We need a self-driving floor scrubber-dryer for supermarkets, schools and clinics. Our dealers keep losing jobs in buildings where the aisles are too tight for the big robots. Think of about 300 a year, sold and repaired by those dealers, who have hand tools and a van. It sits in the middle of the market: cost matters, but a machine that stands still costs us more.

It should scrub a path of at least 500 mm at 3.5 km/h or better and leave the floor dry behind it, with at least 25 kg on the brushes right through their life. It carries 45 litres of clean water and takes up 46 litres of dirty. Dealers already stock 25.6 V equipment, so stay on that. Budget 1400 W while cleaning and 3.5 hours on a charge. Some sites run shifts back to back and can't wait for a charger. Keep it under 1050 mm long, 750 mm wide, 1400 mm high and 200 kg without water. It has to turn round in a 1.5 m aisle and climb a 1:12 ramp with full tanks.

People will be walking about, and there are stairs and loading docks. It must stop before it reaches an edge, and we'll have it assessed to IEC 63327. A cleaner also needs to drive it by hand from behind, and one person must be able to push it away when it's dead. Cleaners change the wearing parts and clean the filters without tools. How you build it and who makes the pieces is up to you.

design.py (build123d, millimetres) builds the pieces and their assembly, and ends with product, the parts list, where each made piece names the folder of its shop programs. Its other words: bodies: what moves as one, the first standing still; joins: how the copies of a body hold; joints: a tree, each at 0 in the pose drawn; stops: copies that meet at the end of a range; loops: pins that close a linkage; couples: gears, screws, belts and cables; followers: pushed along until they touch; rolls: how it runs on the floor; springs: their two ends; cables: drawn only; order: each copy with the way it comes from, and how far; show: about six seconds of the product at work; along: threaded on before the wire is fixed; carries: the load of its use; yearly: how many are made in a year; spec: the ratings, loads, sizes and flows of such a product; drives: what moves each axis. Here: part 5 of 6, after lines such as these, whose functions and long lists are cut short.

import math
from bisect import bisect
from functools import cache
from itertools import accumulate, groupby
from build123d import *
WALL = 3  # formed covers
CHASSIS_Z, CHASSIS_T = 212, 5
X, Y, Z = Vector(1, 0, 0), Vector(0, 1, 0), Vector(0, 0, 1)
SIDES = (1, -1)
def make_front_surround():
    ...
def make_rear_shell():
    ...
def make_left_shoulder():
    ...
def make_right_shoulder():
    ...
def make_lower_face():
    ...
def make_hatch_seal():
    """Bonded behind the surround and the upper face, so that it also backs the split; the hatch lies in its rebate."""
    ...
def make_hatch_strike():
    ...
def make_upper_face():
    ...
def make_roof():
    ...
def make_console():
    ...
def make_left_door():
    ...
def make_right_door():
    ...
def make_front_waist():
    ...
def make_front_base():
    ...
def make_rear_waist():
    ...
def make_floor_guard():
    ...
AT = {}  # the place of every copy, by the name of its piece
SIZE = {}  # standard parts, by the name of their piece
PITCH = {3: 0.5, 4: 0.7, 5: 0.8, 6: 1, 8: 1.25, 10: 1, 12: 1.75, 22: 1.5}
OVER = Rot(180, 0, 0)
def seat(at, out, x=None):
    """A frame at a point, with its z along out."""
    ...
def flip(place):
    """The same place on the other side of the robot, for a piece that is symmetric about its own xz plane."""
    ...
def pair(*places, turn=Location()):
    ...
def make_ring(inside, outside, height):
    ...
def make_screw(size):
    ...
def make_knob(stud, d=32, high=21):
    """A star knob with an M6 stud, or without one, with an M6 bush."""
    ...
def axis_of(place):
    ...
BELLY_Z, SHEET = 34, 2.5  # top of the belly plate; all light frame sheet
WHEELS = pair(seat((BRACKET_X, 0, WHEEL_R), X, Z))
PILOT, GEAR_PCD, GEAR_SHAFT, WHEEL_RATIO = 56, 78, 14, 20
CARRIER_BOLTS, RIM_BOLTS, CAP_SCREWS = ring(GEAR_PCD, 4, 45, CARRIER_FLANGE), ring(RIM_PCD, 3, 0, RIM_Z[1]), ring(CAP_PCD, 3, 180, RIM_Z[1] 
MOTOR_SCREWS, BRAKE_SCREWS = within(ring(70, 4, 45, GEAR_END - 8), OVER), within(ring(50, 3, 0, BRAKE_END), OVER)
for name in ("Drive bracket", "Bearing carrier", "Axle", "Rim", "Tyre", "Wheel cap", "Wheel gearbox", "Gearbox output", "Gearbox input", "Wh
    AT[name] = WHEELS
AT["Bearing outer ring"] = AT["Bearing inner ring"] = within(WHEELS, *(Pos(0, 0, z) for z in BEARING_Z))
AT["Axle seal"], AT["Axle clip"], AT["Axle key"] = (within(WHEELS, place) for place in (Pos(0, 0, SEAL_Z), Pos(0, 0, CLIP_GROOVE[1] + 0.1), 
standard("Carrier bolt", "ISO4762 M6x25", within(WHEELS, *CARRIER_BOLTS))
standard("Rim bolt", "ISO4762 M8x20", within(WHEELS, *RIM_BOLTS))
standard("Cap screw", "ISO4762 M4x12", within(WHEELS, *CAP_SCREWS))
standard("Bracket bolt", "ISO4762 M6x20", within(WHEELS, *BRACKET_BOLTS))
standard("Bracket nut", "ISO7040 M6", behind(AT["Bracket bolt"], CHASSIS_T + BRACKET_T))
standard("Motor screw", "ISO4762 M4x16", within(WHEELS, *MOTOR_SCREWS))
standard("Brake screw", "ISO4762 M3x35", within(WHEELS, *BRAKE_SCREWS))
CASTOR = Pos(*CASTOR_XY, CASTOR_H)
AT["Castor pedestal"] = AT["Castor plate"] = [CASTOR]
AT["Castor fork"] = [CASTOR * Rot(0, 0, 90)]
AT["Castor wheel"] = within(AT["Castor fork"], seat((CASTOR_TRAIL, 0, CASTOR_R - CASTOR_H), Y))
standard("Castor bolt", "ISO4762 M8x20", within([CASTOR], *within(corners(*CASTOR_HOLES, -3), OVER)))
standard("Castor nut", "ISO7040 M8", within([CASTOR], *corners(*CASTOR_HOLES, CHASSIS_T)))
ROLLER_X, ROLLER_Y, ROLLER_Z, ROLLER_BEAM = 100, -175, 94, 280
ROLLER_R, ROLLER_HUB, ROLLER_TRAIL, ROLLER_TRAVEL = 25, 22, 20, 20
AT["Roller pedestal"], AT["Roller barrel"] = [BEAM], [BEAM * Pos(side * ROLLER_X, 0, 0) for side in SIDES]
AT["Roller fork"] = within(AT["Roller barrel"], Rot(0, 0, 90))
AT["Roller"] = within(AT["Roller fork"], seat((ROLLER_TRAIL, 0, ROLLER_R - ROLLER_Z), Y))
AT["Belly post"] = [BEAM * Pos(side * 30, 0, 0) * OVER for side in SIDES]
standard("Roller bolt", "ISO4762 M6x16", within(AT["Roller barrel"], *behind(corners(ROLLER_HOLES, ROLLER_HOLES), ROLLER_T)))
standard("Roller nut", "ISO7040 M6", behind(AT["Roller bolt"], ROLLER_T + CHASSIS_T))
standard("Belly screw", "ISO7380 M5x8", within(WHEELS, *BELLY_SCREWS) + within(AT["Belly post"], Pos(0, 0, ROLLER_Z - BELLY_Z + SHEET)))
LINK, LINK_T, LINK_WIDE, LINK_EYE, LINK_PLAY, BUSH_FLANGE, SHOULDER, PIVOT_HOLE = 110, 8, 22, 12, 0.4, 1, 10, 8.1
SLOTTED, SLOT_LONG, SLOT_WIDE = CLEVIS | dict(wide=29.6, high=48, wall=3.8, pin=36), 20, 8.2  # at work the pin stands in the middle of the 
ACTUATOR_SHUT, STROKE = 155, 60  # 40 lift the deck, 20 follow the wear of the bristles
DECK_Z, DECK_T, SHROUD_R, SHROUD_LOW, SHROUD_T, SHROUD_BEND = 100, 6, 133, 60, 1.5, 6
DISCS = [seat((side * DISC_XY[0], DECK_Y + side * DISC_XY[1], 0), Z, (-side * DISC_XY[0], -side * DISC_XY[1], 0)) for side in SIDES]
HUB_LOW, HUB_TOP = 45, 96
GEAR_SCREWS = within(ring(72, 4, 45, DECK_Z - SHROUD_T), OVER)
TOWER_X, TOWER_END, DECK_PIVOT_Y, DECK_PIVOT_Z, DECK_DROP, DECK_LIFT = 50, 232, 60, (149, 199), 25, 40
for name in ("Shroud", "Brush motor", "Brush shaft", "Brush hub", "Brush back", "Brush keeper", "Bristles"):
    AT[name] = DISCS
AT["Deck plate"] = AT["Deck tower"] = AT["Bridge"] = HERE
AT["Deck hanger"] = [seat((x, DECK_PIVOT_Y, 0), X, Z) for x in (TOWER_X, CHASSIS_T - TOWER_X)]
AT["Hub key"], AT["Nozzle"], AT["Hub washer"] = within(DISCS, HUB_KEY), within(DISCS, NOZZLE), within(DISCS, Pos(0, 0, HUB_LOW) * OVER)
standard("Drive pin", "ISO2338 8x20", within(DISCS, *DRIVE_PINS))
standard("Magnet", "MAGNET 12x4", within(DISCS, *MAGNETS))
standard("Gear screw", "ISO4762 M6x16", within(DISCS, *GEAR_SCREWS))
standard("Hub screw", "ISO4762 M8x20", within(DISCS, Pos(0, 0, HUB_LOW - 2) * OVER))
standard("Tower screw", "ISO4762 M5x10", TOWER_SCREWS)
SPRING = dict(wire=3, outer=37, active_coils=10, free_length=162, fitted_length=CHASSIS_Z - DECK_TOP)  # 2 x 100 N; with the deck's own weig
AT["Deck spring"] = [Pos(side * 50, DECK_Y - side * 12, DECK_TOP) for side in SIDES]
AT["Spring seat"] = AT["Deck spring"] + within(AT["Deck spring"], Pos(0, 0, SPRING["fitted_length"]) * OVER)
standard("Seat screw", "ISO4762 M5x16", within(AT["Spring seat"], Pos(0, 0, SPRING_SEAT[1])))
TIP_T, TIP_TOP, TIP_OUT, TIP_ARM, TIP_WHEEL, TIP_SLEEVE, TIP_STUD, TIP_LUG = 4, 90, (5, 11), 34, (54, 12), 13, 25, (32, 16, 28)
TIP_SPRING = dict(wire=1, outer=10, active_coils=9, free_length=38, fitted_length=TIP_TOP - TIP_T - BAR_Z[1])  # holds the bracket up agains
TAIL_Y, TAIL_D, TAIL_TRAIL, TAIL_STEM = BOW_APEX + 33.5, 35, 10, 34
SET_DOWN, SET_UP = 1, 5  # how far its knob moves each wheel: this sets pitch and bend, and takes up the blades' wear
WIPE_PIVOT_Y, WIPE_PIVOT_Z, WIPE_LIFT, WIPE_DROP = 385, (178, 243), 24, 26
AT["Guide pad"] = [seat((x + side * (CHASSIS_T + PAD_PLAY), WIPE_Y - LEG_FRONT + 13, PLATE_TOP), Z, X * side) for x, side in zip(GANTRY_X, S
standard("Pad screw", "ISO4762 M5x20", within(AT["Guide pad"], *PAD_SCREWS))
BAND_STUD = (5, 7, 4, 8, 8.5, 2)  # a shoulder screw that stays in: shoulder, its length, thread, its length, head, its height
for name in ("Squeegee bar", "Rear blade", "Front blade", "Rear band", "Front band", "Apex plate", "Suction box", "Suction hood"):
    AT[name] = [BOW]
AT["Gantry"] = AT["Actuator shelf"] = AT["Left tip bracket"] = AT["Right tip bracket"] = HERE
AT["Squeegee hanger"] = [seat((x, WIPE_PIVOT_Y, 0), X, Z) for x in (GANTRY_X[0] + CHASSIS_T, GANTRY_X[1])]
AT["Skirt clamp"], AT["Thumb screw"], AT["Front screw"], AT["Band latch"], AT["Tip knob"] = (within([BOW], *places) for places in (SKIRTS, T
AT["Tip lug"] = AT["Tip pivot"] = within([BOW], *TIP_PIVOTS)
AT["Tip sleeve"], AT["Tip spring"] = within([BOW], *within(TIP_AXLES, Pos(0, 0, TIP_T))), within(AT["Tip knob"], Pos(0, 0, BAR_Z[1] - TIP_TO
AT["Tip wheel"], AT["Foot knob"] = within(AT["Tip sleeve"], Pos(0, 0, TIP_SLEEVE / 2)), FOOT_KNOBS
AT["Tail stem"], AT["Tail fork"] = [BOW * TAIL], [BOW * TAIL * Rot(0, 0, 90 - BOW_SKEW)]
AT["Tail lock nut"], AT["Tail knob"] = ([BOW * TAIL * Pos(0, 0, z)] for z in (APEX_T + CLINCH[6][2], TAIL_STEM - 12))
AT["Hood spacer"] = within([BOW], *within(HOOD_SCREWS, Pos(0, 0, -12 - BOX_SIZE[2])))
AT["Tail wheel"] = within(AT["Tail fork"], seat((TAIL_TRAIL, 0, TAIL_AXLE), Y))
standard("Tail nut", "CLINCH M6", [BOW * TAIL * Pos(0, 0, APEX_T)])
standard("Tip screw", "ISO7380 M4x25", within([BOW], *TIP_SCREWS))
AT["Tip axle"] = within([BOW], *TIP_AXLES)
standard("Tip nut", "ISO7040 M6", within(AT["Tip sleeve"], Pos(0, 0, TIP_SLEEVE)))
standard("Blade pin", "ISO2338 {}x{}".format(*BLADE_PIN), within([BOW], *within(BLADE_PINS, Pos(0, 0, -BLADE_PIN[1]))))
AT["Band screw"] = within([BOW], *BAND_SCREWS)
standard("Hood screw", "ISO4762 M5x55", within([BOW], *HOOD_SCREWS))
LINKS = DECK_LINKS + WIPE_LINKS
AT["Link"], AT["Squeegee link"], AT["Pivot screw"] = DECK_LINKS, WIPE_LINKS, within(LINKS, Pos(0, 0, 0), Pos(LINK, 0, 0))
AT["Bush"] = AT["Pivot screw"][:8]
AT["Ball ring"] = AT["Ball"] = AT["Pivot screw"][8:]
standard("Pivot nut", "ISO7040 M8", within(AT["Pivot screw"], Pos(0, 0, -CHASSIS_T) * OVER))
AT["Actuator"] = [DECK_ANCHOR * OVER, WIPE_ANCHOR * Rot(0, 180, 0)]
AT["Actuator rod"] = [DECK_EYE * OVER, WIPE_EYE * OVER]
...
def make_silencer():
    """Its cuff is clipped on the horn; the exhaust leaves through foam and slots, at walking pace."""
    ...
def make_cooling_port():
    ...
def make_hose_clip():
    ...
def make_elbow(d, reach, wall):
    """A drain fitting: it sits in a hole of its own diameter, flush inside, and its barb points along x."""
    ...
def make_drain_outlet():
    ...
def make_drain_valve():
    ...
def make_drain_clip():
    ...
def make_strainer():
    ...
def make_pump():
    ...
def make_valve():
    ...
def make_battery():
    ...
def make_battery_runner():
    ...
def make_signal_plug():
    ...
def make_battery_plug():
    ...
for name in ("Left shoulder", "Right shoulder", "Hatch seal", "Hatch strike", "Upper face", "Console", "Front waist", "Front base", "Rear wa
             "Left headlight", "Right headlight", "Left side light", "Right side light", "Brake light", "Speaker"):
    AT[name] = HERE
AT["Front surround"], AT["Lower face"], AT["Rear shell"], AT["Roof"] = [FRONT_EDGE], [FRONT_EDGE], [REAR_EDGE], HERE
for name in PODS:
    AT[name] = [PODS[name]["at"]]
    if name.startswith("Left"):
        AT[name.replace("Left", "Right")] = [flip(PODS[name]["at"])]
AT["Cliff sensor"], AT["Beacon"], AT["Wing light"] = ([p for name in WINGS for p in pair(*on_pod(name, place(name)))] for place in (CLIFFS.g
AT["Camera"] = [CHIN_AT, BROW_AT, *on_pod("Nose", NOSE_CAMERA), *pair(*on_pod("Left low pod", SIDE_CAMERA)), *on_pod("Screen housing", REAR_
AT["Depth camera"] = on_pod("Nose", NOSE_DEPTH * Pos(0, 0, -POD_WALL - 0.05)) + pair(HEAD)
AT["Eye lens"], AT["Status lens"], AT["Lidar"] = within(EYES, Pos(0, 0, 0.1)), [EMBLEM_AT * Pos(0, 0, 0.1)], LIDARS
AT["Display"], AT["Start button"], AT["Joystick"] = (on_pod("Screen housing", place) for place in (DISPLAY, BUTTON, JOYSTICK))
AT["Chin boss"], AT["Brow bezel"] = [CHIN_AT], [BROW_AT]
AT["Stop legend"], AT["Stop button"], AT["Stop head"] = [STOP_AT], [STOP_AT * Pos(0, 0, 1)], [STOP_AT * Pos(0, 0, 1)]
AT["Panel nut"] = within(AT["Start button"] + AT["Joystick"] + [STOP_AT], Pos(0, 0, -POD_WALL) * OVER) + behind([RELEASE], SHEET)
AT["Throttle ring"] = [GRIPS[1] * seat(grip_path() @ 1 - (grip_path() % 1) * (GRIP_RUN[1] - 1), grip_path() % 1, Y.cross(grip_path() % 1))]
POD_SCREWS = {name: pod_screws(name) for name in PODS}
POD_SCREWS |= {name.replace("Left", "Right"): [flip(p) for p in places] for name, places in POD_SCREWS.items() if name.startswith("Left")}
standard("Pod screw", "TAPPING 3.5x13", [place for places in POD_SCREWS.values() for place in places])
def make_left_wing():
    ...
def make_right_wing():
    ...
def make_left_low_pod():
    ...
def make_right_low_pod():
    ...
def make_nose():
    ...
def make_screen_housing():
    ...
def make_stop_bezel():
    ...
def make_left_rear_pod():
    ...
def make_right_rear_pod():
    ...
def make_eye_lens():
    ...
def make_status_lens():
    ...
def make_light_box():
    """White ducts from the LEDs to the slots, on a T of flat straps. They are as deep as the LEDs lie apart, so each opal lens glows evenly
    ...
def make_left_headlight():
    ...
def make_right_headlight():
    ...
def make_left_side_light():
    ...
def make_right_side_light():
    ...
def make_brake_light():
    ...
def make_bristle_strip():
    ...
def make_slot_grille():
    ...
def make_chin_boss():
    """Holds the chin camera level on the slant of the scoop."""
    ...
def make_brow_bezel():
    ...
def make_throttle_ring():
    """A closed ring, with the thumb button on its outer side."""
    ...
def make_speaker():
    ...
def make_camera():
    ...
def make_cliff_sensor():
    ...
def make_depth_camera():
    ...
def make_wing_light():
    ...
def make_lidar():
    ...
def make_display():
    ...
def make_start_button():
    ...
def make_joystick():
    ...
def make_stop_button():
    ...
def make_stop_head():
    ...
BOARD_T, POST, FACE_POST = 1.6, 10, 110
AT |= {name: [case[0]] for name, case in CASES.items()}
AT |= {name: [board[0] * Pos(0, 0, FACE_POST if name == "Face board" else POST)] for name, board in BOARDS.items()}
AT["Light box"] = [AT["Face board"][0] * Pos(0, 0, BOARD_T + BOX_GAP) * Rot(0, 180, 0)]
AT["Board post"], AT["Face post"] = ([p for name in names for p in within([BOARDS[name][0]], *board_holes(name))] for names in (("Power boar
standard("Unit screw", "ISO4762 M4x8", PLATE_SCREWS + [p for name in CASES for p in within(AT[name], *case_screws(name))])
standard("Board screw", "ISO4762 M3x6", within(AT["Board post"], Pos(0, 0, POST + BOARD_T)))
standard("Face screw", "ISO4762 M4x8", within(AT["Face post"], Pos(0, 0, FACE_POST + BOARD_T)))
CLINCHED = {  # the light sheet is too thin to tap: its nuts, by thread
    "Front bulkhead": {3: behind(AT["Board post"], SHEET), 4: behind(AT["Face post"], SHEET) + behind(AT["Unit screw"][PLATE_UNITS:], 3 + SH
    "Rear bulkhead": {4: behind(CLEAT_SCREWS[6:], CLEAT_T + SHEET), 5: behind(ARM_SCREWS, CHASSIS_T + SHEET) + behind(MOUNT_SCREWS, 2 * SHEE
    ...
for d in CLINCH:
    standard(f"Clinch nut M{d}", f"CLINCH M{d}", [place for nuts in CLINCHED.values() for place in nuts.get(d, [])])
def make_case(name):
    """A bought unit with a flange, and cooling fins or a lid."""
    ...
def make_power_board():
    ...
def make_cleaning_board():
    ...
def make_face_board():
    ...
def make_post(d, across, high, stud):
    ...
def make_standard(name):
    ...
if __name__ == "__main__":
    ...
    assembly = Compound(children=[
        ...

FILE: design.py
        *[place * make_standard("Clevis nut") for place in AT["Clevis nut"]],  # Clevis nut
        *[place * make_standard("Clevis screw") for place in AT["Clevis screw"]],  # Clevis screw
        *[place * make_snap_bush(WAY_D, SHEET) for place in AT["Cable bush"]],  # Cable bush
        *[place * make_snap_bush(WAY_D, CHASSIS_T) for place in AT["Chassis bush"]],  # Chassis bush
        *[place * make_loom_clip() for place in AT["Loom clip"]],  # Loom clip
        *[place * make_shoulder_socket() for place in AT["Shoulder socket"]],  # Shoulder socket
        *[place * make_shoulder_plug() for place in AT["Shoulder plug"]],  # Shoulder plug
        *[place * make_shoulder_socket() for place in AT["Console socket"]],  # Console socket
        *[place * make_shoulder_plug() for place in AT["Console plug"]],  # Console plug
        *[place * make_release_guide() for place in AT["Release guide"]],  # Release guide
        *[place * make_release_knob() for place in AT["Release knob"]],  # Release knob
        *[place * make_release_switch() for place in AT["Release switch"]],  # Release switch
        *[place * make_fan() for place in AT["Fan"]],  # Fan
        *[place * make_standard("Fan screw") for place in AT["Fan screw"]],  # Fan screw
        *[place * make_snap_bush(HOSE_WAY_D, CHASSIS_T) for place in AT["Hose bush"]],  # Hose bush
        *[place * make_chassis_plate() for place in AT["Chassis plate"]],  # Chassis plate
        *[place * make_belly_plate() for place in AT["Belly plate"]],  # Belly plate
        *[place * make_battery_floor() for place in AT["Battery floor"]],  # Battery floor
        *[place * make_tank_shelf() for place in AT["Tank shelf"]],  # Tank shelf
        *[place * make_top_plate() for place in AT["Top plate"]],  # Top plate
        *[place * make_battery_rail() for place in AT["Battery rail"]],  # Battery rail
        *[place * make_front_bulkhead() for place in AT["Front bulkhead"]],  # Front bulkhead
        *[place * make_rear_bulkhead() for place in AT["Rear bulkhead"]],  # Rear bulkhead
        *[place * make_grip() for place in AT["Grip"]],  # Grip
        *[place * make_grip_bar() for place in AT["Grip bar"]],  # Grip bar
        *[place * make_grip_cap() for place in AT["Grip cap"]],  # Grip cap
        *[place * make_standard("Foot screw") for place in AT["Foot screw"]],  # Foot screw
        *[place * make_standard("Tie screw") for place in AT["Tie screw"]],  # Tie screw
        *[place * make_standard("Arm screw") for place in AT["Arm screw"]],  # Arm screw
        *[place * make_standard("Rail screw") for place in AT["Rail screw"]],  # Rail screw
        *[place * make_standard("Grip screw") for place in AT["Grip screw"]],  # Grip screw
        *[place * make_standard("Grip pin") for place in AT["Grip pin"]],  # Grip pin
        *[place * make_standard("Bar screw") for place in AT["Bar screw"]],  # Bar screw
        *[place * make_guard_screw() for place in AT["Guard screw"]],  # Guard screw
        *[place * make_cleat() for place in AT["Cleat"]],  # Cleat
        *[place * make_shoulder_cleat() for place in AT["Shoulder cleat"]],  # Shoulder cleat
        *[place * make_screw("WAFER M4x8") for place in AT["Cleat screw"]],  # Cleat screw
        *[place * make_block() for place in AT["Block"]],  # Block
        *[place * make_screw("WAFER M5x20") for place in AT["Block screw"]],  # Block screw
        *[place * make_left_door() for place in AT["Left door"]],  # Left door
        *[place * make_right_door() for place in AT["Right door"]],  # Right door
        *[place * make_door_liner() for place in AT["Door liner"]],  # Door liner
        *[place * make_jamb_leaf() for place in AT["Jamb leaf"]],  # Jamb leaf
        *[place * make_door_leaf() for place in AT["Door leaf"]],  # Door leaf
        *[place * make_hinge_bar() for place in AT["Hinge bar"]],  # Hinge bar
        *[place * make_latch_case() for place in AT["Latch case"]],  # Latch case
        *[place * make_latch_slide() for place in AT["Latch slide"]],  # Latch slide
        *[place * make_standard("Hinge pin") for place in AT["Hinge pin"]],  # Hinge pin
        *[place * make_standard("Jamb screw") for place in AT["Jamb screw"]],  # Jamb screw
        *[place * make_standard("Liner screw") for place in AT["Liner screw"]],  # Liner screw
        *[place * make_standard("Latch screw") for place in AT["Latch screw"]],  # Latch screw
        *[place * make_standard("Liner nut") for place in AT["Liner nut"]],  # Liner nut
        *[place * make_standard("Bumper") for place in AT["Bumper"]],  # Bumper
        *[place * make_door_switch() for place in AT["Door switch"]],  # Door switch
        *[place * make_solution_tank() for place in AT["Solution tank"]],  # Solution tank
        *[place * make_recovery_tank() for place in AT["Recovery tank"]],  # Recovery tank
        *[place * make_battery() for place in AT["Battery"]],  # Battery
        *[place * make_tank_boss() for place in AT["Tank boss"]],  # Tank boss
        *[place * make_level_sensor(0) for place in AT["Long level sensor"]],  # Long level sensor
        *[place * make_level_sensor(1) for place in AT["Level sensor"]],  # Level sensor
        *[place * make_probe_seal() for place in AT["Probe seal"]],  # Probe seal
        *[place * make_tank_cap(NECK_D[0], 3) for place in AT["Filler cap"]],  # Filler cap
        *[place * make_tank_cap(NECK_D[1], 0) for place in AT["Recovery cap"]],  # Recovery cap
        *[place * make_turbine() for place in AT["Turbine"]],  # Turbine
        *[place * make_hose_elbow() for place in AT["Inlet elbow"]],  # Inlet elbow
        *[place * make_hose_elbow() for place in AT["Air elbow"]],  # Air elbow
        *[place * make_cooling_port() for place in AT["Cooling port"]],  # Cooling port

        *[place * make_turbine_mount() for place in AT["Turbine mount"]],  # Turbine mount
        *[place * make_standard("Mount screw") for place in AT["Mount screw"]],  # Mount screw
        *[place * make_silencer() for place in AT["Silencer"]],  # Silencer
        *[place * make_hose_clip() for place in AT["Hose clip"]],  # Hose clip
        *[place * make_float_seat() for place in AT["Float seat"]],  # Float seat
        *[place * make_float_cage() for place in AT["Float cage"]],  # Float cage
        *[place * make_debris_basket() for place in AT["Debris basket"]],  # Debris basket
        *[place * make_tank_port(PORT_INSIDE[0]) for place in AT["Suction port"]],  # Suction port
        *[place * make_air_port() for place in AT["Air port"]],  # Air port
        *[place * make_spill_tray() for place in AT["Spill tray"]],  # Spill tray
        *[place * make_neck_seal(NECK_D[0]) for place in AT["Filler seal"]],  # Filler seal
        *[place * make_neck_seal(NECK_D[1]) for place in AT["Recovery seal"]],  # Recovery seal
        *[place * make_elbow(TRAY_DRAIN_D, ELBOW_REACH, WALL) for place in AT["Tray drain"]],  # Tray drain
        *[place * make_elbow(DRAIN_D[0], ELBOW_REACH, TANK_WALLS[0]) for place in AT["Drain elbow"]],  # Drain elbow
        *[place * make_drain_outlet() for place in AT["Drain outlet"]],  # Drain outlet
        *[place * make_drain_valve() for place in AT["Drain valve"]],  # Drain valve
        *[place * make_drain_clip() for place in AT["Drain clip"]],  # Drain clip
        *[place * make_strainer() for place in AT["Strainer"]],  # Strainer
        *[place * make_knob(16) for place in AT["Battery knob"]],  # Battery knob
        *[place * make_battery_runner() for place in AT["Battery runner"]],  # Battery runner
        *[place * make_battery_plug() for place in AT["Battery plug"]],  # Battery plug
        *[place * make_signal_plug() for place in AT["Signal plug"]],  # Signal plug
        *[place * make_pump() for place in AT["Pump"]],  # Pump
        *[place * make_valve() for place in AT["Valve"]],  # Valve
        *[place * make_standard("Tank screw") for place in AT["Tank screw"]],  # Tank screw
        *[place * make_standard("Turbine screw") for place in AT["Turbine screw"]],  # Turbine screw
        *[place * make_left_shoulder() for place in AT["Left shoulder"]],  # Left shoulder
        *[place * make_right_shoulder() for place in AT["Right shoulder"]],  # Right shoulder
        *[place * make_lower_face() for place in AT["Lower face"]],  # Lower face
        *[place * make_hatch_seal() for place in AT["Hatch seal"]],  # Hatch seal
        *[place * make_hatch_strike() for place in AT["Hatch strike"]],  # Hatch strike
        *[place * make_upper_face() for place in AT["Upper face"]],  # Upper face
        *[place * make_console() for place in AT["Console"]],  # Console
        *[place * make_front_waist() for place in AT["Front waist"]],  # Front waist
        *[place * make_front_base() for place in AT["Front base"]],  # Front base
        *[place * make_rear_waist() for place in AT["Rear waist"]],  # Rear waist
        *[place * make_floor_guard() for place in AT["Floor guard"]],  # Floor guard
        *[place * make_bristle_strip() for place in AT["Bristle strip"]],  # Bristle strip
        *[place * make_slot_grille() for place in AT["Slot grille"]],  # Slot grille
        *[place * make_left_headlight() for place in AT["Left headlight"]],  # Left headlight
        *[place * make_right_headlight() for place in AT["Right headlight"]],  # Right headlight
        *[place * make_left_side_light() for place in AT["Left side light"]],  # Left side light
        *[place * make_right_side_light() for place in AT["Right side light"]],  # Right side light
        *[place * make_brake_light() for place in AT["Brake light"]],  # Brake light
        *[place * make_speaker() for place in AT["Speaker"]],  # Speaker
        *[place * make_front_surround() for place in AT["Front surround"]],  # Front surround
        *[place * make_rear_shell() for place in AT["Rear shell"]],  # Rear shell
        *[place * make_roof() for place in AT["Roof"]],  # Roof
        *[place * make_left_wing() for place in AT["Left wing"]],  # Left wing
        *[place * make_right_wing() for place in AT["Right wing"]],  # Right wing
        *[place * make_left_rear_pod() for place in AT["Left rear pod"]],  # Left rear pod
        *[place * make_right_rear_pod() for place in AT["Right rear pod"]],  # Right rear pod
        *[place * make_left_low_pod() for place in AT["Left low pod"]],  # Left low pod
        *[place * make_right_low_pod() for place in AT["Right low pod"]],  # Right low pod
        *[place * make_nose() for place in AT["Nose"]],  # Nose
        *[place * make_screen_housing() for place in AT["Screen housing"]],  # Screen housing
        *[place * make_stop_bezel() for place in AT["Stop bezel"]],  # Stop bezel
        *[place * make_cliff_sensor() for place in AT["Cliff sensor"]],  # Cliff sensor
        *[place * make_ring(0, 20, 2) for place in AT["Beacon"]],  # Beacon
        *[place * make_wing_light() for place in AT["Wing light"]],  # Wing light
        *[place * make_camera() for place in AT["Camera"]],  # Camera
        *[place * make_depth_camera() for place in AT["Depth camera"]],  # Depth camera
        *[place * make_eye_lens() for place in AT["Eye lens"]],  # Eye lens
        *[place * make_status_lens() for place in AT["Status lens"]],  # Status lens
        *[place * make_light_box() for place in AT["Light box"]],  # Light box
        *[place * make_chin_boss() for place in AT["Chin boss"]],  # Chin boss
        *[place * make_brow_bezel() for place in AT["Brow bezel"]],  # Brow bezel
        *[place * make_lidar() for place in AT["Lidar"]],  # Lidar
        *[place * make_display() for place in AT["Display"]],  # Display
        *[place * make_start_button() for place in AT["Start button"]],  # Start button
        *[place * make_joystick() for place in AT["Joystick"]],  # Joystick
        *[place * make_ring(PANEL_HOLE, 72, 1) for place in AT["Stop legend"]],  # Stop legend
        *[place * make_stop_button() for place in AT["Stop button"]],  # Stop button
        *[place * make_stop_head() for place in AT["Stop head"]],  # Stop head
        *[place * make_ring(22, 29, 6) for place in AT["Panel nut"]],  # Panel nut
        *[place * make_throttle_ring() for place in AT["Throttle ring"]],  # Throttle ring
        *[place * make_standard("Pod screw") for place in AT["Pod screw"]],  # Pod screw
        *[place * make_case("Traction drive") for place in AT["Traction drive"]],  # Traction drive
        *[place * make_case("Brush drive") for place in AT["Brush drive"]],  # Brush drive
        *[place * make_case("Computer") for place in AT["Computer"]],  # Computer
        *[place * make_case("Main fuse") for place in AT["Main fuse"]],  # Main fuse
        *[place * make_case("Contactor") for place in AT["Contactor"]],  # Contactor
        *[place * make_case("Turbine drive") for place in AT["Turbine drive"]],  # Turbine drive
        *[place * make_case("Fuse box") for place in AT["Fuse box"]],  # Fuse box
        *[place * make_case("Safety controller") for place in AT["Safety controller"]],  # Safety controller
        *[place * make_case("Converter") for place in AT["Converter"]],  # Converter
        *[place * make_power_board() for place in AT["Power board"]],  # Power board
        *[place * make_cleaning_board() for place in AT["Cleaning board"]],  # Cleaning board
        *[place * make_face_board() for place in AT["Face board"]],  # Face board
        *[place * make_post(3, 5.5, POST, 6) for place in AT["Board post"]],  # Board post
        *[place * make_post(4, 7, FACE_POST, 8) for place in AT["Face post"]],  # Face post
        *[place * make_standard("Unit screw") for place in AT["Unit screw"]],  # Unit screw
        *[place * make_standard("Board screw") for place in AT["Board screw"]],  # Board screw
        *[place * make_standard("Face screw") for place in AT["Face screw"]],  # Face screw
        *[place * make_standard("Clinch nut M3") for place in AT["Clinch nut M3"]],  # Clinch nut M3
        *[place * make_standard("Clinch nut M4") for place in AT["Clinch nut M4"]],  # Clinch nut M4
        *[place * make_standard("Clinch nut M5") for place in AT["Clinch nut M5"]],  # Clinch nut M5
        *[place * make_standard("Clinch nut M6") for place in AT["Clinch nut M6"]],  # Clinch nut M6
    ])


# ---------------------------------------------------------------- product
BEIGE, BLACK, CHARCOAL, FRAME, ORANGE = "#c4b39c paint", "#101012 plastic", "#38393b plastic", "#232426 paint", "#f05a1e paint"
GREEN, WHITE, RED, DARK = "#00e69a plastic", "#ffffff plastic", "#e0281e plastic", "#1c1c1e plastic"
STEEL, STAINLESS, ALLOY, SOFT_ALLOY, PROFILE = "mild steel S235", "stainless steel 304", "aluminium 6061-T6", "aluminium 5052-H32", "aluminium 6063-T6"
STRONG_STEEL = "structural steel S355"
MADE = [  # material, finish, pieces
    ("ABS", BEIGE, "Front surround, Rear shell, Left shoulder, Right shoulder, Left door, Right door, Wheel cap"),
    ("PC", BLACK, "Lower face, Upper face"),
    ("ABS", BLACK, "Roof, Console, Left wing, Right wing, Left low pod, Right low pod, Nose, Screen housing, Stop bezel, Block"),
    ("ABS", CHARCOAL, "Front waist, Front base, Rear waist"),
    ("ABS", DARK, "Floor guard, Spill tray"),
    ("PA12", DARK, "Left rear pod, Right rear pod, Suction hood, Slot grille, Float seat, Brow bezel"),
    ("PA12", BEIGE, "Chin boss"),
    ("ABS", WHITE, "Light box"),
    ("acrylic", WHITE, "Eye lens"),
    ("acrylic", GREEN, "Status lens"),
    ("HDPE", "#4a4f55 plastic", "Solution tank, Recovery tank"),
    (STRONG_STEEL, FRAME, "Chassis plate"),
    (STEEL, FRAME, "Castor pedestal, Roller pedestal, Deck hanger, Bridge, Squeegee hanger, Drive bracket, Belly plate, Front bulkhead, Rear bulkhead, Battery floor, Tank shelf, Top plate, Actuator shelf, Grip bar, Turbine mount"),
    (STAINLESS, "stainless steel", "Gantry, Deck plate, Deck tower, Deck spring, Tip spring, Rear band, Front band, Apex plate, Left tip bracket, Right tip bracket, Cleat, Shoulder cleat, Axle"),
    (STAINLESS, ORANGE, "Skirt clamp"),
    (ALLOY, "aluminium", "Bearing carrier, Brush hub, Link, Squeegee link, Tip lug, Rim"),
    ("acetal (POM)", DARK, "Spring seat, Guide pad"),
    (SOFT_ALLOY, "aluminium", "Shroud"),
    (SOFT_ALLOY, FRAME, "Door liner"),
    (PROFILE, "aluminium", "Clevis, Slotted clevis, Battery rail, Squeegee bar"),
    (PROFILE, BEIGE, "Jamb leaf, Door leaf, Hinge bar"),
    (PROFILE, ORANGE, "Suction box"),
    (PROFILE, "#141416 paint", "Grip"),
    ("rubber NBR", "#2a2a2c plastic", "Tyre"),
    ("rubber NR", "#f0401a plastic", "Rear blade, Front blade"),
    ("FR4", "green plastic", "Power board, Cleaning board, Face board"),
]


def thread(male, d, start, end, place=Location()):
    return {"male": male, "d": d, "pitch": PITCH[d], "from": xyz(place * Pos(0, 0, start)), "to": xyz(place * Pos(0, 0, end))}


def xyz(place):
    return [round(c, 3) + 0.0 for c in (place.position if isinstance(place, Location) else place)]


def unit(what, material, finish, grams, *threads):
    return {"bought": what, "material": material, "finish": finish, "grams": grams} | ({"threads": list(threads)} if threads else {})


GEARBOX = "planetary gearbox 68 mm, 20 : 1, 44 N m, 14 mm keyed shaft, sealed"
MOTOR = "brushless motor 60 mm, 24 V 250 W, 3000 rpm, 0.8 N m, 2.4 N m peak"
BRAKE = "spring-applied brake 24 V 8 W, 0.6 N m, with Bowden hand release and 1024-count encoder"
CASTOR_UNIT = "wash-down swivel castor with sealed races, 100 mm polyurethane wheel, 150 kg"
ROLLER_UNIT = "spring-loaded swivel castor, polyurethane 50 x 18, plate 60 x 60, 220 N preload, 3 N/mm, travel 20, 80 kg"
BALL_UNIT, RELEASE_UNIT = "spherical plain bearing 10 x 19 x 9, stainless, PTFE lined", "pull knob for two Bowden cables, twist to lock, travel 20, M22"
ACTUATOR = "self-locking electric linear actuator 24 V, 750 N at 2.6 A, 15 mm/s, stroke 60, Hall feedback, end switches, spherical eyes, IP66"
BRUSH_DRIVE = "brush gear motor 24 V 350 W, 8 : 1, 400 rpm, 7 N m, 16 mm keyed shaft, sealed"
BRUSH = "disc brush 279 mm (11 inch), polypropylene, with lipped water trough and steel keeper ring"
TAIL_UNIT, LATCH, STOP = "swivel castor, 35 x 14 polyurethane, M6 x 39 stem", "flush slide latch 83 x 43, spring return", "sealed one-piece emergency stop switch, 40 mm mushroom, two break contacts, IP67"
STRIP = "flexible LED light strip 24 V {} W, {}, self-adhesive"
HOSE_ELBOW = "moulded rubber hose elbow, 90 degrees, for 36 mm, EPDM"
PANEL_THREAD = thread(True, 22, 0, -14)
BOUGHT = {
    "Wheel gearbox": unit(GEARBOX, "steel", "aluminium", 950, *(thread(False, 6, -14, -26, p) for p in CARRIER_BOLTS), *(thread(False, 4, -8, -18, p) for p in MOTOR_SCREWS)),
    "Gearbox output": unit(GEARBOX, "steel", "steel", 380), "Gearbox input": unit(GEARBOX, "steel", "steel", 70),
    "Wheel motor": unit(MOTOR, "steel", "black paint", 1000, *(thread(False, 3, -30, -38, p) for p in BRAKE_SCREWS)), "Wheel rotor": unit(MOTOR, "steel", "steel", 350),
    "Wheel brake": unit(BRAKE, "steel", "zinc steel", 480), "Wheel encoder": unit(BRAKE, "plastic", BLACK, 30),
    "Bearing outer ring": {"bought": "BEARING 6005"}, "Bearing inner ring": {"bought": "BEARING 6005"},
    "Axle seal": unit("rotary shaft seal 30 x 47 x 7, type A, nbr", "rubber NBR", "black rubber", 13),
    "Axle clip": unit("external circlip DIN 471 25 x 1.2", "spring steel", "blackened steel", 2),
    "Axle key": unit("round-ended feather key, 5 square, 25 long", "steel C45", "steel", 5), "Hub key": unit("round-ended feather key, 5 square, 25 long", "steel C45", "steel", 5),
    "Roller barrel": unit(ROLLER_UNIT, "zinc steel", "zinc steel", 330), "Roller fork": unit(ROLLER_UNIT, "zinc steel", "zinc steel", 190), "Roller": unit(ROLLER_UNIT, "polyurethane", DARK, 36),
    "Belly post": unit("stainless hexagon pillar M5, 60 high, with stud", "stainless steel", "stainless steel", 25, thread(True, 5, 0, -6), thread(False, 5, ROLLER_Z - BELLY_Z, ROLLER_Z - BELLY_Z - 11)),
    "Castor plate": unit(CASTOR_UNIT, "zinc steel", "zinc steel", 295), "Castor fork": unit(CASTOR_UNIT, "zinc steel", "zinc steel", 304), "Castor wheel": unit(CASTOR_UNIT, "rubber", DARK, 198),
    "Bush": unit("flanged plain bush 10 x 12 x 9, flange 18, plastic", "plastic", "grey plastic", 1),
    "Pivot screw": unit("shoulder screw 10 x 10, long thread M8 x 17, stainless", "stainless steel", "stainless steel", 21, thread(True, 8, -2.8, -17)),
    "Clevis pin": unit("shoulder screw 8 x 30, M6, ISO 7379, hardened, zinc-nickel plated", "steel", "zinc steel", 19, thread(True, 6, 0, -11)),
    "Ball ring": unit(BALL_UNIT, "stainless steel", "stainless steel", 5), "Ball": unit(BALL_UNIT, "stainless steel", "stainless steel", 7),
    "Tip pivot": unit("low-head shoulder screw 8 x 4.5, M6, stainless", "stainless steel", "stainless steel", 7, thread(True, 6, 0, -11)),
    "Tip axle": unit("self-clinching stud M6x25 for stainless sheet", "stainless steel", "stainless steel", 6, thread(True, 6, TIP_T + 1, TIP_STUD)),
    "Grip cap": unit("domed end cap 34 mm with ribbed 10 mm spigot", "PA6", BLACK, 13),
    "Guard screw": unit("low knurled thumb screw DIN 653 M5x10, stainless", "stainless steel", "stainless steel", 11, thread(True, 5, 0, -10)),
    "Tip sleeve": unit("round spacer 6.1 x 8 x 13, stainless", "stainless steel", "stainless steel", 2),
    "Front screw": unit("low knurled thumb screw DIN 653 M4x12, stainless", "stainless steel", "stainless steel", 7, thread(True, 4, 0, -12)),
    "Band screw": unit("low-head shoulder screw 5 x 7, M4, stainless", "stainless steel", "stainless steel", 3, thread(True, 4, 0, -BAND_STUD[3])),
    "Band latch": unit("over-centre draw latch 14 x 80 with wire bail, stainless", "stainless steel", "stainless steel", 18),
    "Cleat screw": unit("wide flat-head socket screw M4x8, head 12, stainless", "stainless steel", "stainless steel", 2, thread(True, 4, 0, -8)),
    "Block screw": unit("wide flat-head socket screw M5x20, head 15, stainless", "stainless steel", "stainless steel", 5, thread(True, 5, 0, -20)),
    "Release guide": unit(RELEASE_UNIT, "aluminium", "aluminium", 60, PANEL_THREAD), "Release knob": unit(RELEASE_UNIT, "plastic", RED, 15),
    "Shoulder socket": unit("sealed keyed socket, 20 poles, on push-in studs", "PA6", DARK, 16), "Shoulder plug": unit("sealed keyed plug, 20 poles", "PA6", DARK, 14),
    "Console socket": unit("sealed keyed socket, 26 poles, on push-in studs", "PA6", DARK, 16), "Console plug": unit("sealed keyed plug, 26 poles", "PA6", DARK, 14),
    "Release switch": unit("clamp-on contact block for the pull knob, two positively opening contacts, 24 V, IP67", "PA6", DARK, 30),
    "Door switch": unit("snap-in inductive safety switch 12 mm, 24 V 0.3 W, two outputs, 5 mm on aluminium, IP67", "PA6", "#f5d800 plastic", 15),
    "Fan": unit("filter fan 60 x 60, 24 V 2.4 W, 25 m3/h through its mat, IP55", "plastic", BLACK, 75),
    "Hatch seal": unit("door gasket with a magnet strip, rebated profile 30 x 9, bonded, made to size", "rubber EPDM", "black rubber", 330),
    "Hatch strike": unit("self-adhesive steel tape 12 x 0.3, zinc plated", "steel", "zinc steel", 40),
    "Actuator": unit(ACTUATOR, "aluminium", "aluminium", 720), "Actuator rod": unit(ACTUATOR, "stainless steel", "chrome", 220),
    "Brush motor": unit(BRUSH_DRIVE, "steel", "black paint", 4600, *(thread(False, 6, -SHROUD_T - DECK_T, -20, p) for p in GEAR_SCREWS)), "Brush shaft": unit(BRUSH_DRIVE, "steel", "steel", 400, thread(False, 8, HUB_LOW + 0.3, HUB_LOW + 20)),
    "Brush back": unit(BRUSH, "PP", DARK, 900), "Brush keeper": unit(BRUSH, "steel", "zinc steel", 75), "Bristles": unit(BRUSH, "PP bristles", "#6e655e plastic", 320),
    "Hub washer": unit("large washer ISO 7093 M8, stainless", "stainless steel", "stainless steel", 6),
    "Nozzle": unit("push-in fitting, straight, M10 x 1, for 10 mm tube", "brass", "nickel", 22, thread(True, 10, 0, -12)),
    "Cable bush": unit("snap-in grommet for a 44 mm hole in 2.5 mm sheet", "rubber EPDM", "black rubber", 3), "Chassis bush": unit("snap-in grommet for a 44 mm hole in 5 mm plate", "rubber EPDM", "black rubber", 4),
    "Hose bush": unit("snap-in grommet for a 22 mm hole in 5 mm plate", "rubber EPDM", "black rubber", 2), "Loom clip": unit("push-in stand-off cable clip, 25 mm, for a 6.4 mm hole", "PA6", DARK, 4),
    "Hood spacer": unit("round spacer 5.3 x 10 x 26, stainless", "stainless steel", "stainless steel", 12),
    "Tip wheel": unit("guide wheel 54 x 12, polyurethane, 8 mm bore", "polyurethane", DARK, 28),
    "Tail stem": unit(TAIL_UNIT, "stainless steel", "stainless steel", 15, thread(True, 6, -SET_UP, TAIL_STEM)), "Tail fork": unit(TAIL_UNIT, "stainless steel", "stainless steel", 22), "Tail wheel": unit(TAIL_UNIT, "polyurethane", DARK, 16),
    "Tail lock nut": unit("low knurled nut DIN 467 M6, stainless", "stainless steel", "stainless steel", 16, thread(False, 6, 0, 5)), "Tail knob": unit("star knob 32, M6 threaded bush, DIN 6336", "plastic", DARK, 12, thread(False, 6, 0, 12)),
    "Tip knob": unit("star knob 25, M6x45 stud, DIN 6336", "plastic", DARK, 16, thread(True, 6, 0, -45)),
    "Foot knob": unit("star knob 32, M6x20 stud, DIN 6336", "plastic", DARK, 16, thread(True, 6, 0, -20)), "Battery knob": unit("star knob 32, M6x16 stud, DIN 6336", "plastic", DARK, 15, thread(True, 6, 0, -16)),
    "Thumb screw": unit("knurled thumb screw DIN 464 M5x14, stainless", "stainless steel", "stainless steel", 14, thread(True, 5, 0, -14)),
    "Latch case": unit(LATCH, "PA6", BEIGE, 70, *(thread(False, 4, -LINER_T, -LINER_T - 8, p) for p in LATCH_SCREWS)), "Latch slide": unit(LATCH, "PA6", BLACK, 35),
    "Tank boss": unit("closed-end spin-weld boss with moulded-in M6 brass insert", "HDPE", "grey plastic", 12, thread(False, 6, TANK_GAP, -9)),
    "Filler cap": unit("vented push-on tank cap 70 mm, EPDM", "rubber EPDM", "black rubber", 60), "Recovery cap": unit("push-on inspection cap 130 mm, EPDM over a steel disc", "rubber EPDM", "black rubber", 220),
    "Filler seal": unit("pipe grommet for a 70 mm pipe in a 78 mm hole, EPDM", "rubber EPDM", "black rubber", 20), "Recovery seal": unit("pipe grommet for a 130 mm pipe in a 138 mm hole, EPDM", "rubber EPDM", "black rubber", 35),
    "Tray drain": unit("solvent-weld flush drain elbow with barb, 18 mm", "ABS", DARK, 6), "Cooling port": unit("snap-in duct spigot 36 mm with screen, for 2.5 mm sheet", "PP", DARK, 9),
    "Air elbow": unit(HOSE_ELBOW, "rubber EPDM", "black rubber", 50), "Inlet elbow": unit(HOSE_ELBOW, "rubber EPDM", "black rubber", 50),
    "Silencer": unit("foam-lined exhaust silencer 66 x 140, with a cuff for 36 mm", "rubber EPDM", DARK, 210),
    "Hose clip": unit("worm-drive hose clip 32 to 50, band 9, stainless", "stainless steel", "stainless steel", 20),
    "Level sensor": unit("capacitive level probe 500 mm, 24 V, 0 to 5 V out", "PP", "grey plastic", 110), "Long level sensor": unit("capacitive level probe 700 mm, 24 V, 0 to 5 V out", "PP", "grey plastic", 150),
    "Probe seal": unit("push-in top-hat grommet for a 14 mm probe in a 20 mm hole, EPDM", "rubber EPDM", "black rubber", 4),
    "Float cage": unit("snap-on float screen with demister mesh and 40 mm ball", "HDPE", "grey plastic", 45),
    "Debris basket": unit("snap-on debris basket 52 x 80", "HDPE", "grey plastic", 40),
    "Drain outlet": unit("spin-weld flush tank outlet with barb, 28 mm", "HDPE", DARK, 10), "Drain clip": unit("spin-weld pipe clip for 36 mm", "HDPE", DARK, 8),
    "Drain valve": unit("drain hose end with twist shut-off and cap, stepped barb for 19 and 25 mm hose", "PP", "grey plastic", 55),
    "Battery runner": unit("self-adhesive nylon wear strip 25 x 3", "PA6", WHITE, 33),
    "Turbine": unit("tangential bypass vacuum motor 145 x 170, 24 V 400 W, two stages, with inlet tube and ducted cooling inlet", "steel", "zinc steel", 2300, *(thread(False, 6, -SHEET, -SHEET - 11, p) for p in TURBINE_SCREWS)),
    "Suction port": unit("straight spin-weld tank fitting with barb and long spigot, 38 mm", "HDPE", DARK, 42), "Air port": unit("straight spin-weld tank fitting with barb and snap prongs, 38 mm", "HDPE", DARK, 16),
    "Drain elbow": unit("spin-weld tank elbow with barb, 22 mm", "HDPE", DARK, 12),
    "Strainer": unit("spin-weld tank outlet with shut-off and 50 mesh bowl strainer", "HDPE", "grey plastic", 70),
    "Pump": unit("diaphragm pump 24 V 40 W, 2 l/min", "steel", "black paint", 900), "Valve": unit("solenoid water valve 24 V 6 W, closed at rest, two outlets", "plastic", "grey plastic", 220),
    "Battery": unit("exchangeable lithium iron phosphate battery 25.6 V 200 Ah, with management board, thermistors, on/off switch, 175 A socket, capped 60 A charging socket with pilot contacts, and a signal socket for pilot loop and CAN", "steel", "#2d3540 paint", 42000),

    "Battery plug": unit("two-pole battery plug 175 A", "PC", RED, 190), "Signal plug": unit("sealed keyed push-pull plug, angled, 8 poles", "PA6", DARK, 14),
    "Traction drive": unit("dual brushless drive 24 V, 2 x 40 A, CAN, with brake outputs, ramped safe stop and safe torque off", "aluminium", "black paint", 620),
    "Brush drive": unit("dual dc motor drive 24 V, 2 x 40 A, CAN, with current sensing", "aluminium", "black paint", 560),
    "Turbine drive": unit("dc motor drive 24 V 30 A with soft start", "aluminium", "black paint", 200),
    "Computer": unit("fanless navigation computer 12 V 60 W with inertial sensor, Ethernet switch, CAN, Wi-Fi, LTE and a 5 W loudspeaker amplifier", "aluminium", "aluminium", 1500),
    "Main fuse": unit("bolt-down fuse 150 A 32 V in its holder, with a 15 A fuse for the controls", "plastic", RED, 110), "Contactor": unit("twin dc contactor 150 A: two poles in series, each with its own 24 V coil and mirror contact", "plastic", DARK, 700),
    "Safety controller": unit("two-channel safety controller 24 V 4 W, with monitored reset, contactor feedback, delayed outputs and CAN", "plastic", "#f5d800 plastic", 260),
    "Converter": unit("potted dc converter 24 V to 12 V, 12.5 A, IP67", "aluminium", "aluminium", 280),
    "Fuse box": unit("covered fuse box 150 A with minus bar and fuses 60, 50, 30 and 10 A, 32 V", "plastic", DARK, 260),
    "Board post": unit("brass board pillar M3, 10 high, with stud", "brass", "brass", 2, thread(True, 3, 0, -6), thread(False, 3, POST, POST - 7)),
    "Face post": unit("brass board pillar M4, 110 high, with stud", "brass", "brass", 39, thread(True, 4, 0, -8), thread(False, 4, FACE_POST, FACE_POST - 9)),
    "Lidar": unit("2D infrared lidar 12 V 4 W, 270 degrees, Ethernet, with protective field outputs", "aluminium", "#5c6066 plastic", 170),
    "Depth camera": unit("infrared depth camera 5 V 2 W, USB", "aluminium", "#26282b plastic", 30), "Camera": unit("flush colour camera 18 mm, 5 V 1 W, USB", "aluminium", "#1b3a34 plastic", 12),
    "Cliff sensor": unit("single-beam lidar 12 mm, 24 V 0.3 W, 2 m, with a self-testing output that opens outside its taught distance", "plastic", BLACK, 4),
    "Beacon": unit("LED disc lamp 20 mm, 24 V 0.5 W, green and amber, self-adhesive", "PC", GREEN, 2), "Wing light": unit("LED marker lamp 44 x 11, 24 V 1 W, colour-changing, self-adhesive", "PC", GREEN, 4),
    "Left headlight": unit(STRIP.format(3, "127 x 20, white"), "silicone", WHITE, 10), "Right headlight": unit(STRIP.format(3, "127 x 20, white"), "silicone", WHITE, 10),
    "Left side light": unit(STRIP.format(3, "148 x 23, colour-changing"), "silicone", GREEN, 13), "Right side light": unit(STRIP.format(3, "148 x 23, colour-changing"), "silicone", GREEN, 13),
    "Brake light": unit(STRIP.format(1, "124 x 7, red"), "silicone", RED, 4),
    "Bristle strip": unit("strip brush 28 high, nylon, on a flexible bonded carrier", "nylon bristles", "#161616 plastic", 60),
    "Speaker": unit("loudspeaker 66 x 66, 8 ohm 5 W, with foam gasket", "steel", BLACK, 110),
    "Display": unit("8 inch panel-mount touch display 12 V 5 W, with cover glass, gasket and spring clips", "glass", "#050507 plastic", 330),
    "Start button": unit("panel push button 22 mm, momentary, lit, 24 V", "stainless steel", "#d8e8d8 plastic", 25, PANEL_THREAD), "Joystick": unit("thumb joystick 22 mm, Hall, 5 V", "plastic", BLACK, 25, PANEL_THREAD),
    "Stop button": unit(STOP, "plastic", "#f5d800 plastic", 40, PANEL_THREAD), "Stop head": unit(STOP, "plastic", RED, 15), "Stop legend": unit("emergency stop legend disc 72 mm, yellow", "plastic", "#f5d800 plastic", 4),
    "Panel nut": unit("panel nut M22 x 1.5", "plastic", BLACK, 2, thread(False, 22, 0, 6)),
    "Throttle ring": unit("clamp-on hold-to-run thumb switch for a 35 mm grip, 24 V", "plastic", "#3a3a3c plastic", 25),
}
PIECES = {name: {"folder": name.lower().replace(" ", "_"), "material": material, "finish": finish} for material, finish, names in MADE for name in names.split(", ")}
PIECES |= BOUGHT | {name: {"bought": size} | ({"finish": "stainless steel"} if size.startswith("ISO") else {}) for name, size in SIZE.items()}  # a wet machine
PIECES["Tail nut"] |= {"material": "hardened stainless steel 420", "finish": "stainless steel"}  # the grade for stainless sheet: a clinch nut is harder than its sheet


def every(names, start=0, stop=None):
    return [f"{name}-{k + 1}" for name in names.split(", ") for k in range(len(AT[name]))[start:stop]]


def share(names, k, parts=2):
    """The copies of one side, or of one of so many like groups."""
    return [c for name in names.split(", ") for n in [len(AT[name]) // parts] for c in every(name, k * n, (k + 1) * n)]


def place_of(copy):
    name, number = copy.rsplit("-", 1)
    return AT[name][int(number) - 1]


def join(kind, these, those):
    """Each of these to its own one of those."""
    these, those = (every(c) if isinstance(c, str) else c for c in (these, those))
    return [[a, those[k * len(those) // len(these)], kind] for k, a in enumerate(these)]


def hinge(name, on, moves, place, **more):
    return {"name": name, "type": "hinge", "on": on, "moves": moves, "at": xyz(place), "axis": [round(c, 6) + 0.0 for c in axis_of(place)], **more}


def slide(name, on, moves, place, **more):
    return hinge(name, on, moves, place, **more) | {"type": "slide"}


def screw(name, on, moves, place, low, high, **more):
    """An M6 adjuster that travels from low to high."""
    return hinge(name, on, moves, place, pitch=PITCH[6], range=[360 * travel / PITCH[6] for travel in (low, high)], **more) | {"type": "screw"}


def put(copies, way=1, travel=60):
    """Steps of the order; way is a direction, or 1 or -1 for along each copy's own axis."""
    copies = every(copies) if isinstance(copies, str) else copies
    direction = lambda c: [round(n, 5) + 0.0 for n in (axis_of(place_of(c)) * way if way in SIDES else Vector(way).normalized())]
    return [{"put": list(same), "from": d, "travel": travel} for d, same in groupby(sorted(copies, key=direction), direction)]


def each(copies, way=1, travel=60):
    return [step for c in (every(copies) if isinstance(copies, str) else copies) for step in put([c], way, travel)]


def group(name, first, steps, way, travel=None):
    move = {"path": [xyz(leg) for leg in way]} if travel is None else {"from": [round(c, 5) + 0.0 for c in way], "travel": travel}
    return [{"group": name, "steps": [{"put": [first] if isinstance(first, str) else first}, *steps]}, {"put": ["@" + name], **move}]


HANDS, DOOR_SWING = ("left", "right"), 143
POD_SEATS = dict(zip(POD_SCREWS, accumulate([0, *map(len, POD_SCREWS.values())])))
bodies = {"frame": [], "castor fork": every("Castor fork"), "castor wheel": every("Castor wheel"), "roof": every("Roof"), "release": every("Release knob"),
          "tail stem": every("Tail stem, Tail knob"), "tail lock": every("Tail lock nut"), "tail fork": every("Tail fork"), "tail wheel": every("Tail wheel")}
joints = [hinge("castor swivel", "frame", "castor fork", CASTOR), hinge("castor roll", "castor fork", "castor wheel", AT["Castor wheel"][0]), slide("roof", "frame", "roof", Pos(0, 125, 1200), range=[0, 120], loose=True)]
loops, couples, stops, drives, followers = [], [], [], [], []
LIFTS = {"deck": ("Deck plate, Deck tower, Tower screw, Shroud, Brush motor, Gear screw, Nozzle", DECK_LIFT, STROKE - DECK_LIFT, 750),
         "squeegee": ("Gantry, Squeegee bar, Rear blade, Front blade, Rear band, Front band, Apex plate, Suction box, Suction hood, Skirt clamp, Thumb screw, Front screw, Band latch, Tip lug, Tip pivot, Tip spring, "
                      "Foot knob, Tail nut, Tip screw, Blade pin, Band screw, Hood screw, Hood spacer", WIPE_LIFT, WIPE_DROP, 250)}
for k, (name, (pieces, lift, drop, force)) in enumerate(LIFTS.items()):
    bodies[name] = every(pieces) + share("Pivot screw", k)[1::2] + share("Pivot nut", k)[1::2] + share("Slotted clevis", k) + share("Clevis screw", 2 * k, 4)
    for n in range(4 * k, 4 * k + 4):
        bar, far = f"{name} link {n % 4 + 1}", seat((LINKS[n] * Pos(LINK, 0, 5)).position, X)
        bodies[bar] = share("Squeegee link, Ball ring" if k else "Link, Bush", n % 4, 4)
        joints.append(hinge(bar, "frame", bar, seat((LINKS[n] * Pos(0, 0, 5)).position, X)))
        if n % 4:
            loops.append({"between": [bar, name], "at": xyz(far), "axis": [1, 0, 0]})
        else:
            joints.append(hinge(f"{name} pivot", bar, name, far))
    bodies[f"{name} actuator"], bodies[f"{name} rod"], bodies[f"{name} pin"] = share("Actuator", k), share("Actuator rod", k), share("Clevis pin, Clevis nut", 2 * k, 4)
    joints += [hinge(f"{name} actuator", "frame", f"{name} actuator", seat(AT["Actuator"][k].position, X)), slide(f"{name} lift", f"{name} actuator", f"{name} rod", AT["Actuator rod"][k], range=[-lift, drop], after={f"{name} float.slide": 0})]
    joints.append(slide(f"{name} float", name, f"{name} pin", AT["Actuator rod"][k], range={"slide": [0, SLOT_LONG], "turn": [-5, 5]}, about=[1, 0, 0], holds_by="load") | {"type": "turn-slide"})
    stops.append({"joint": f"{name} float.slide", "at": 0, "between": share("Slotted clevis", k) + share("Clevis pin", 2 * k, 4)})
    loops.append({"between": [f"{name} rod", f"{name} pin"], "at": xyz(AT["Actuator rod"][k]), "axis": [1, 0, 0]})
    drives.append({"joint": f"{name} lift", "by": share("Actuator, Actuator rod", k), "rated": force, "peak": force, "speed": 15, "brake": True})
bodies["deck"] += share("Spring seat, Seat screw", 0)
bodies["squeegee"] += every("Ball")[1::2]
springs = [{"copy": copy, "from": ["deck", xyz(place)], "to": ["frame", xyz(place * Pos(0, 0, SPRING["fitted_length"]))]} for copy, place in zip(every("Deck spring"), AT["Deck spring"])]
joints += [screw("tail height", "squeegee", "tail stem", AT["Tail stem"][0], -SET_DOWN, SET_UP, after={"tail lock": 720}, holds_by=every("Tail lock nut, Tail nut")),
           screw("tail lock", "tail stem", "tail lock", AT["Tail lock nut"][0], 0, 10, holds_by=every("Tail lock nut, Tail nut")),
           hinge("tail swivel", "tail stem", "tail fork", AT["Tail fork"][0]), hinge("tail wheel", "tail fork", "tail wheel", AT["Tail wheel"][0]),
           slide("brake release", "frame", "release", RELEASE, range=[0, RELEASE_PULL], after={"right latch": LATCH_THROW, "right door": 90}, holds_by=every("Release knob, Release guide"))]
for k, hand in enumerate(HANDS):
    wheel, rotor, disc, tip, door, latch = (f"{hand} {what}" for what in ("wheel", "rotor", "disc", "tip wheel", "door", "latch"))
    arm, knob, nose, roller = (f"{hand} {what}" for what in ("tip bracket", "tip knob", "nose castor", "roller"))
    bodies[arm], bodies[knob] = every(arm.capitalize()) + share("Tip axle, Tip sleeve, Tip nut", k), share("Tip knob", k)
    bodies[nose], bodies[roller] = share("Roller fork", k), share("Roller", k)
    bodies[wheel] = share("Axle, Rim, Tyre, Wheel cap, Gearbox output, Bearing inner ring, Axle clip, Axle key, Rim bolt, Cap screw", k)
    bodies[rotor], bodies[tip], bodies[latch] = share("Gearbox input, Wheel rotor", k), share("Tip wheel", k), share("Latch slide", k)
    bodies[disc] = share("Brush shaft, Brush hub, Brush back, Brush keeper, Bristles, Hub key, Hub washer, Hub screw, Drive pin, Magnet", k)
    bodies[door] = every(door.capitalize()) + share("Door liner, Door leaf, Liner screw, Liner nut, Latch case, Latch screw", k)
    joints += [hinge(wheel, "frame", wheel, seat(WHEELS[k].position, X)), hinge(rotor, "frame", rotor, seat(WHEELS[k].position, X)), hinge(disc, "deck", disc, DISCS[k]),
               screw(knob, "squeegee", knob, AT["Tip knob"][k], -2 * SET_DOWN, 2 * SET_UP, holds_by=[*bodies[knob], bodies[arm][0]]),
               hinge(arm, "squeegee", arm, seat(AT["Tip pivot"][k].position, X), range=[-2, 9]), hinge(tip, arm, tip, AT["Tip wheel"][k]),
               slide(nose, "frame", nose, AT["Roller fork"][k], range={"slide": [0, ROLLER_TRAVEL], "turn": [-180, 180]}, holds_by=share("Roller fork, Roller barrel", k)) | {"type": "turn-slide"},
               hinge(roller, nose, roller, AT["Roller"][k]),
               hinge(door, "frame", door, pair(HINGES[0] * OVER)[0] if k == 0 else flip(HINGES[0]), range=[0, DOOR_SWING], after={latch: LATCH_THROW}, holds_by=[*share("Latch slide", k), "Rear bulkhead-1"]),
               slide(latch, door, latch, seat(AT["Latch case"][k].position, -Y), range=[0, LATCH_THROW], holds_by=share("Latch slide, Latch case", k))]
    couples.append({"follows": rotor, "drive": wheel, "ratio": WHEEL_RATIO, "between": share("Gearbox input, Gearbox output", k), "unit": True})
    followers.append({"joint": arm, "between": [bodies[arm][0], *bodies[knob]], "toward": 1})
    springs.append({"copy": f"Tip spring-{k + 1}", "from": ["squeegee", xyz(AT["Tip spring"][k])], "to": [arm, xyz(AT["Tip spring"][k] * Pos(0, 0, TIP_SPRING["fitted_length"]))]})
    stops.append({"joint": door, "at": 0, "between": share("Door liner, Bumper", k)})
    drives += [{"joint": wheel, "by": share("Wheel motor, Wheel rotor", k), "rated": 15, "peak": 35, "speed": 800, "brake": True}, {"joint": disc, "by": share("Brush motor, Brush shaft", k), "rated": 6, "peak": 14, "speed": 2400}]


def nuts_of(name):
    """The clinch nuts of one sheet."""
    return [copy for d, nuts in CLINCHED[name].items() for copy, place in zip(every(f"Clinch nut M{d}"), AT[f"Clinch nut M{d}"]) if place in nuts]


CUFFS = "Inlet elbow, Air elbow, Silencer"
joins = [
    *join("weld", "Castor pedestal, Roller pedestal, Deck hanger, Bridge, Squeegee hanger", "Chassis plate"),  # MIG fillets
    *join("press", "Bearing outer ring", "Bearing carrier"), *join("press", "Bearing inner ring", "Axle"), *join("press", "Axle seal", "Bearing carrier"), *join("snap", "Axle clip", "Axle"),
    *join("overmould", "Tyre", "Rim"), *join("press", "Bush", "Link"), *join("press", "Ball ring", "Squeegee link"),
    *join("press", "Blade pin", "Squeegee bar"), *join("press", "Tip axle", "Left tip bracket, Right tip bracket"), *join("press", "Tail nut", "Apex plate"), *join("press", "Grip pin", "Grip bar"), *join("press", "Grip cap", "Grip"),
    *join("weld", "Band latch", "Rear band"),
    *join("press", "Gearbox input", "Wheel rotor"),  # the gearbox's own clamping hub grips the motor shaft
    *join("press", "Drive pin", "Brush hub"), *join("glue", "Magnet", "Brush hub"), *join("magnet", "Magnet", "Brush keeper"),
    *(j for name in CLINCHED for j in join("press", nuts_of(name), name)), *join("press", "Liner nut", "Door liner"), *join("press", "Hinge pin", "Jamb leaf"), *join("press", "Hinge pin", "Hinge bar"),
    *join("glue", "Door liner", "Left door, Right door"), *join("glue", "Bumper", "Rear bulkhead"),  # elastic adhesive
    *join("press", "Filler cap, Recovery cap", "Solution tank, Recovery tank"), *join("press", "Probe seal", "Solution tank, Recovery tank"), *join("press", "Long level sensor, Level sensor", "Probe seal"),
    *join("snap", "Float cage, Float seat, Debris basket", "Float seat, Air port, Suction port"), *join("snap", "Drain valve", "Drain clip"),
    *join("press", "Filler seal, Recovery seal", "Solution tank, Recovery tank"), *join("snap", "Filler seal, Recovery seal", "Spill tray"), *join("glue", "Tray drain", "Spill tray"),
    *join("snap", "Cooling port, Console socket, Door switch", "Rear bulkhead"), *join("clamp", "Release switch", "Release guide"),
    *join("weld", every("Tank boss", 0, 4) + every("Drain elbow, Drain clip, Strainer"), "Solution tank"), *join("weld", every("Tank boss", 4) + every("Drain outlet, Air port, Suction port"), "Recovery tank"),  # spin welds
    *join("press", "Battery plug, Signal plug", "Battery"), *join("press", "Shoulder plug, Console plug", "Shoulder socket, Console socket"),  # their sprung contacts hold them
    *join("press", CUFFS, "Suction port, Air port, Turbine, Cooling port, Turbine"), *join("clamp", "Hose clip", CUFFS), *join("glue", "Battery runner", "Battery floor"),
    *join("snap", "Cable bush", ["Front bulkhead-1"] * len(WAYS) + ["Rear bulkhead-1"]), *join("snap", "Chassis bush, Hose bush", "Chassis plate"), *join("snap", "Loom clip, Shoulder socket", "Top plate"),
    *join("glue", "Hatch strike", "Lower face"), *join("magnet", "Hatch seal", "Hatch strike"), *join("glue", "Hatch seal", "Upper face"),
    *join("glue", "Hatch seal, Upper face", "Front surround"), *join("glue", "Console", "Rear shell"), *join("glue", "Bristle strip", "Floor guard"),  # methacrylate laps
    *join("glue", "Cleat", "Front surround, Rear shell"), *join("glue", "Shoulder cleat", every("Left shoulder, Right shoulder") * 2), *join("glue", "Block", "Front base, Front waist, Rear waist"),  # gap-filling methacrylate
    *join("glue", "Eye lens, Status lens, Light box", "Upper face"), *join("glue", "Left headlight, Right headlight, Slot grille", "Front base"), *join("glue", "Left side light, Right side light", "Rear waist"),
    *join("glue", "Brake light, Speaker, Stop bezel", "Console"), *join("snap", "Display", "Screen housing"), *join("clamp", "Throttle ring", ["Grip-2"]),
    *join("glue", "Chin boss, Brow bezel", "Front surround, Upper face"), *join("glue", "Camera", "Chin boss, Upper face, Nose, Left low pod, Right low pod, Screen housing"), *join("glue", "Depth camera", "Nose, Left rear pod, Right rear pod"),
    *(j for name in ("Cliff sensor", "Beacon", "Wing light") for j in join("glue", name, "Left wing, Right wing, Left rear pod, Right rear pod")),
]


def linked(n, far):
    """A link with its bushes, and the pivot that hangs it on the moving side."""
    bushes = put(share("Bush", n, 4), -1) if n < 4 else [step for k in (2 * n - 8, 2 * n - 7) for step in put(share("Ball ring, Ball", k, 8))]
    return group(f"link {n + 1}", every("Link, Squeegee link")[n], bushes, axis_of(LINKS[n]), 30) + pivot(2 * n + 1) if far else pivot(2 * n)


def pivot(n):
    return put(every("Pivot screw", n, n + 1), 1, 30) + put(every("Pivot nut", n, n + 1), 1, 14)


def screwed_clevis(n):
    return put(share("Clevis" if n % 2 else "Slotted clevis", n // 2), 1, 30) + put(share("Clevis screw", n, 4), 1, 40)


def seated(k):
    return put(share("Spring seat", k), 1, 20) + put(share("Seat screw", k), 1, 20)


def clinched(name, steps, way, travel=None):
    return group(name.lower(), f"{name}-1", put(nuts_of(name), 1, 8) + steps, way, travel)


def pinned(n):
    return put(share("Clevis pin", n, 4), 1, 45) + put(share("Clevis nut", n, 4), 1, 15)


def drive_unit(k):
    out, own = axis_of(WHEELS[k]), lambda names: share(names, k)
    bearings = [[f"Bearing {race} ring-{2 * k + n}" for race in ("outer", "inner")] for n in (1, 2)]
    # A tube through the carrier's open back bears the outer bearing's inner ring while the axle goes in; the inner bearing follows, under a sleeve that pushes both its rings.
    carrier = put(bearings[1]) + put(own("Axle seal")) + put(own("Axle"), 1, 90) + put(bearings[0], -1) + put(own("Axle clip"), -1)
    gear = put(own("Axle key"), Z) + put(own("Wheel motor, Wheel rotor"), -1) + put(own("Motor screw"), 1, 20) + put(own("Wheel brake, Wheel encoder"), -1) + put(own("Brake screw"))
    wheel = [{"put": own("Tyre"), "in_place": "poured"}]  # it is pressed and vulcanised on the rim
    return group(f"{HANDS[k]} drive", own("Drive bracket"), [
        *group(f"{HANDS[k]} gear motor", own("Wheel gearbox, Gearbox output, Gearbox input"), gear, -out, 80), *group(f"{HANDS[k]} hub", own("Bearing carrier"), carrier, out, 60), *put(own("Carrier bolt"), 1, 30),
        *group(f"{HANDS[k]} tyre", own("Rim"), wheel, out, 60), *put(own("Rim bolt")), *put(own("Wheel cap")), *put(own("Cap screw"))], -Z, 220)
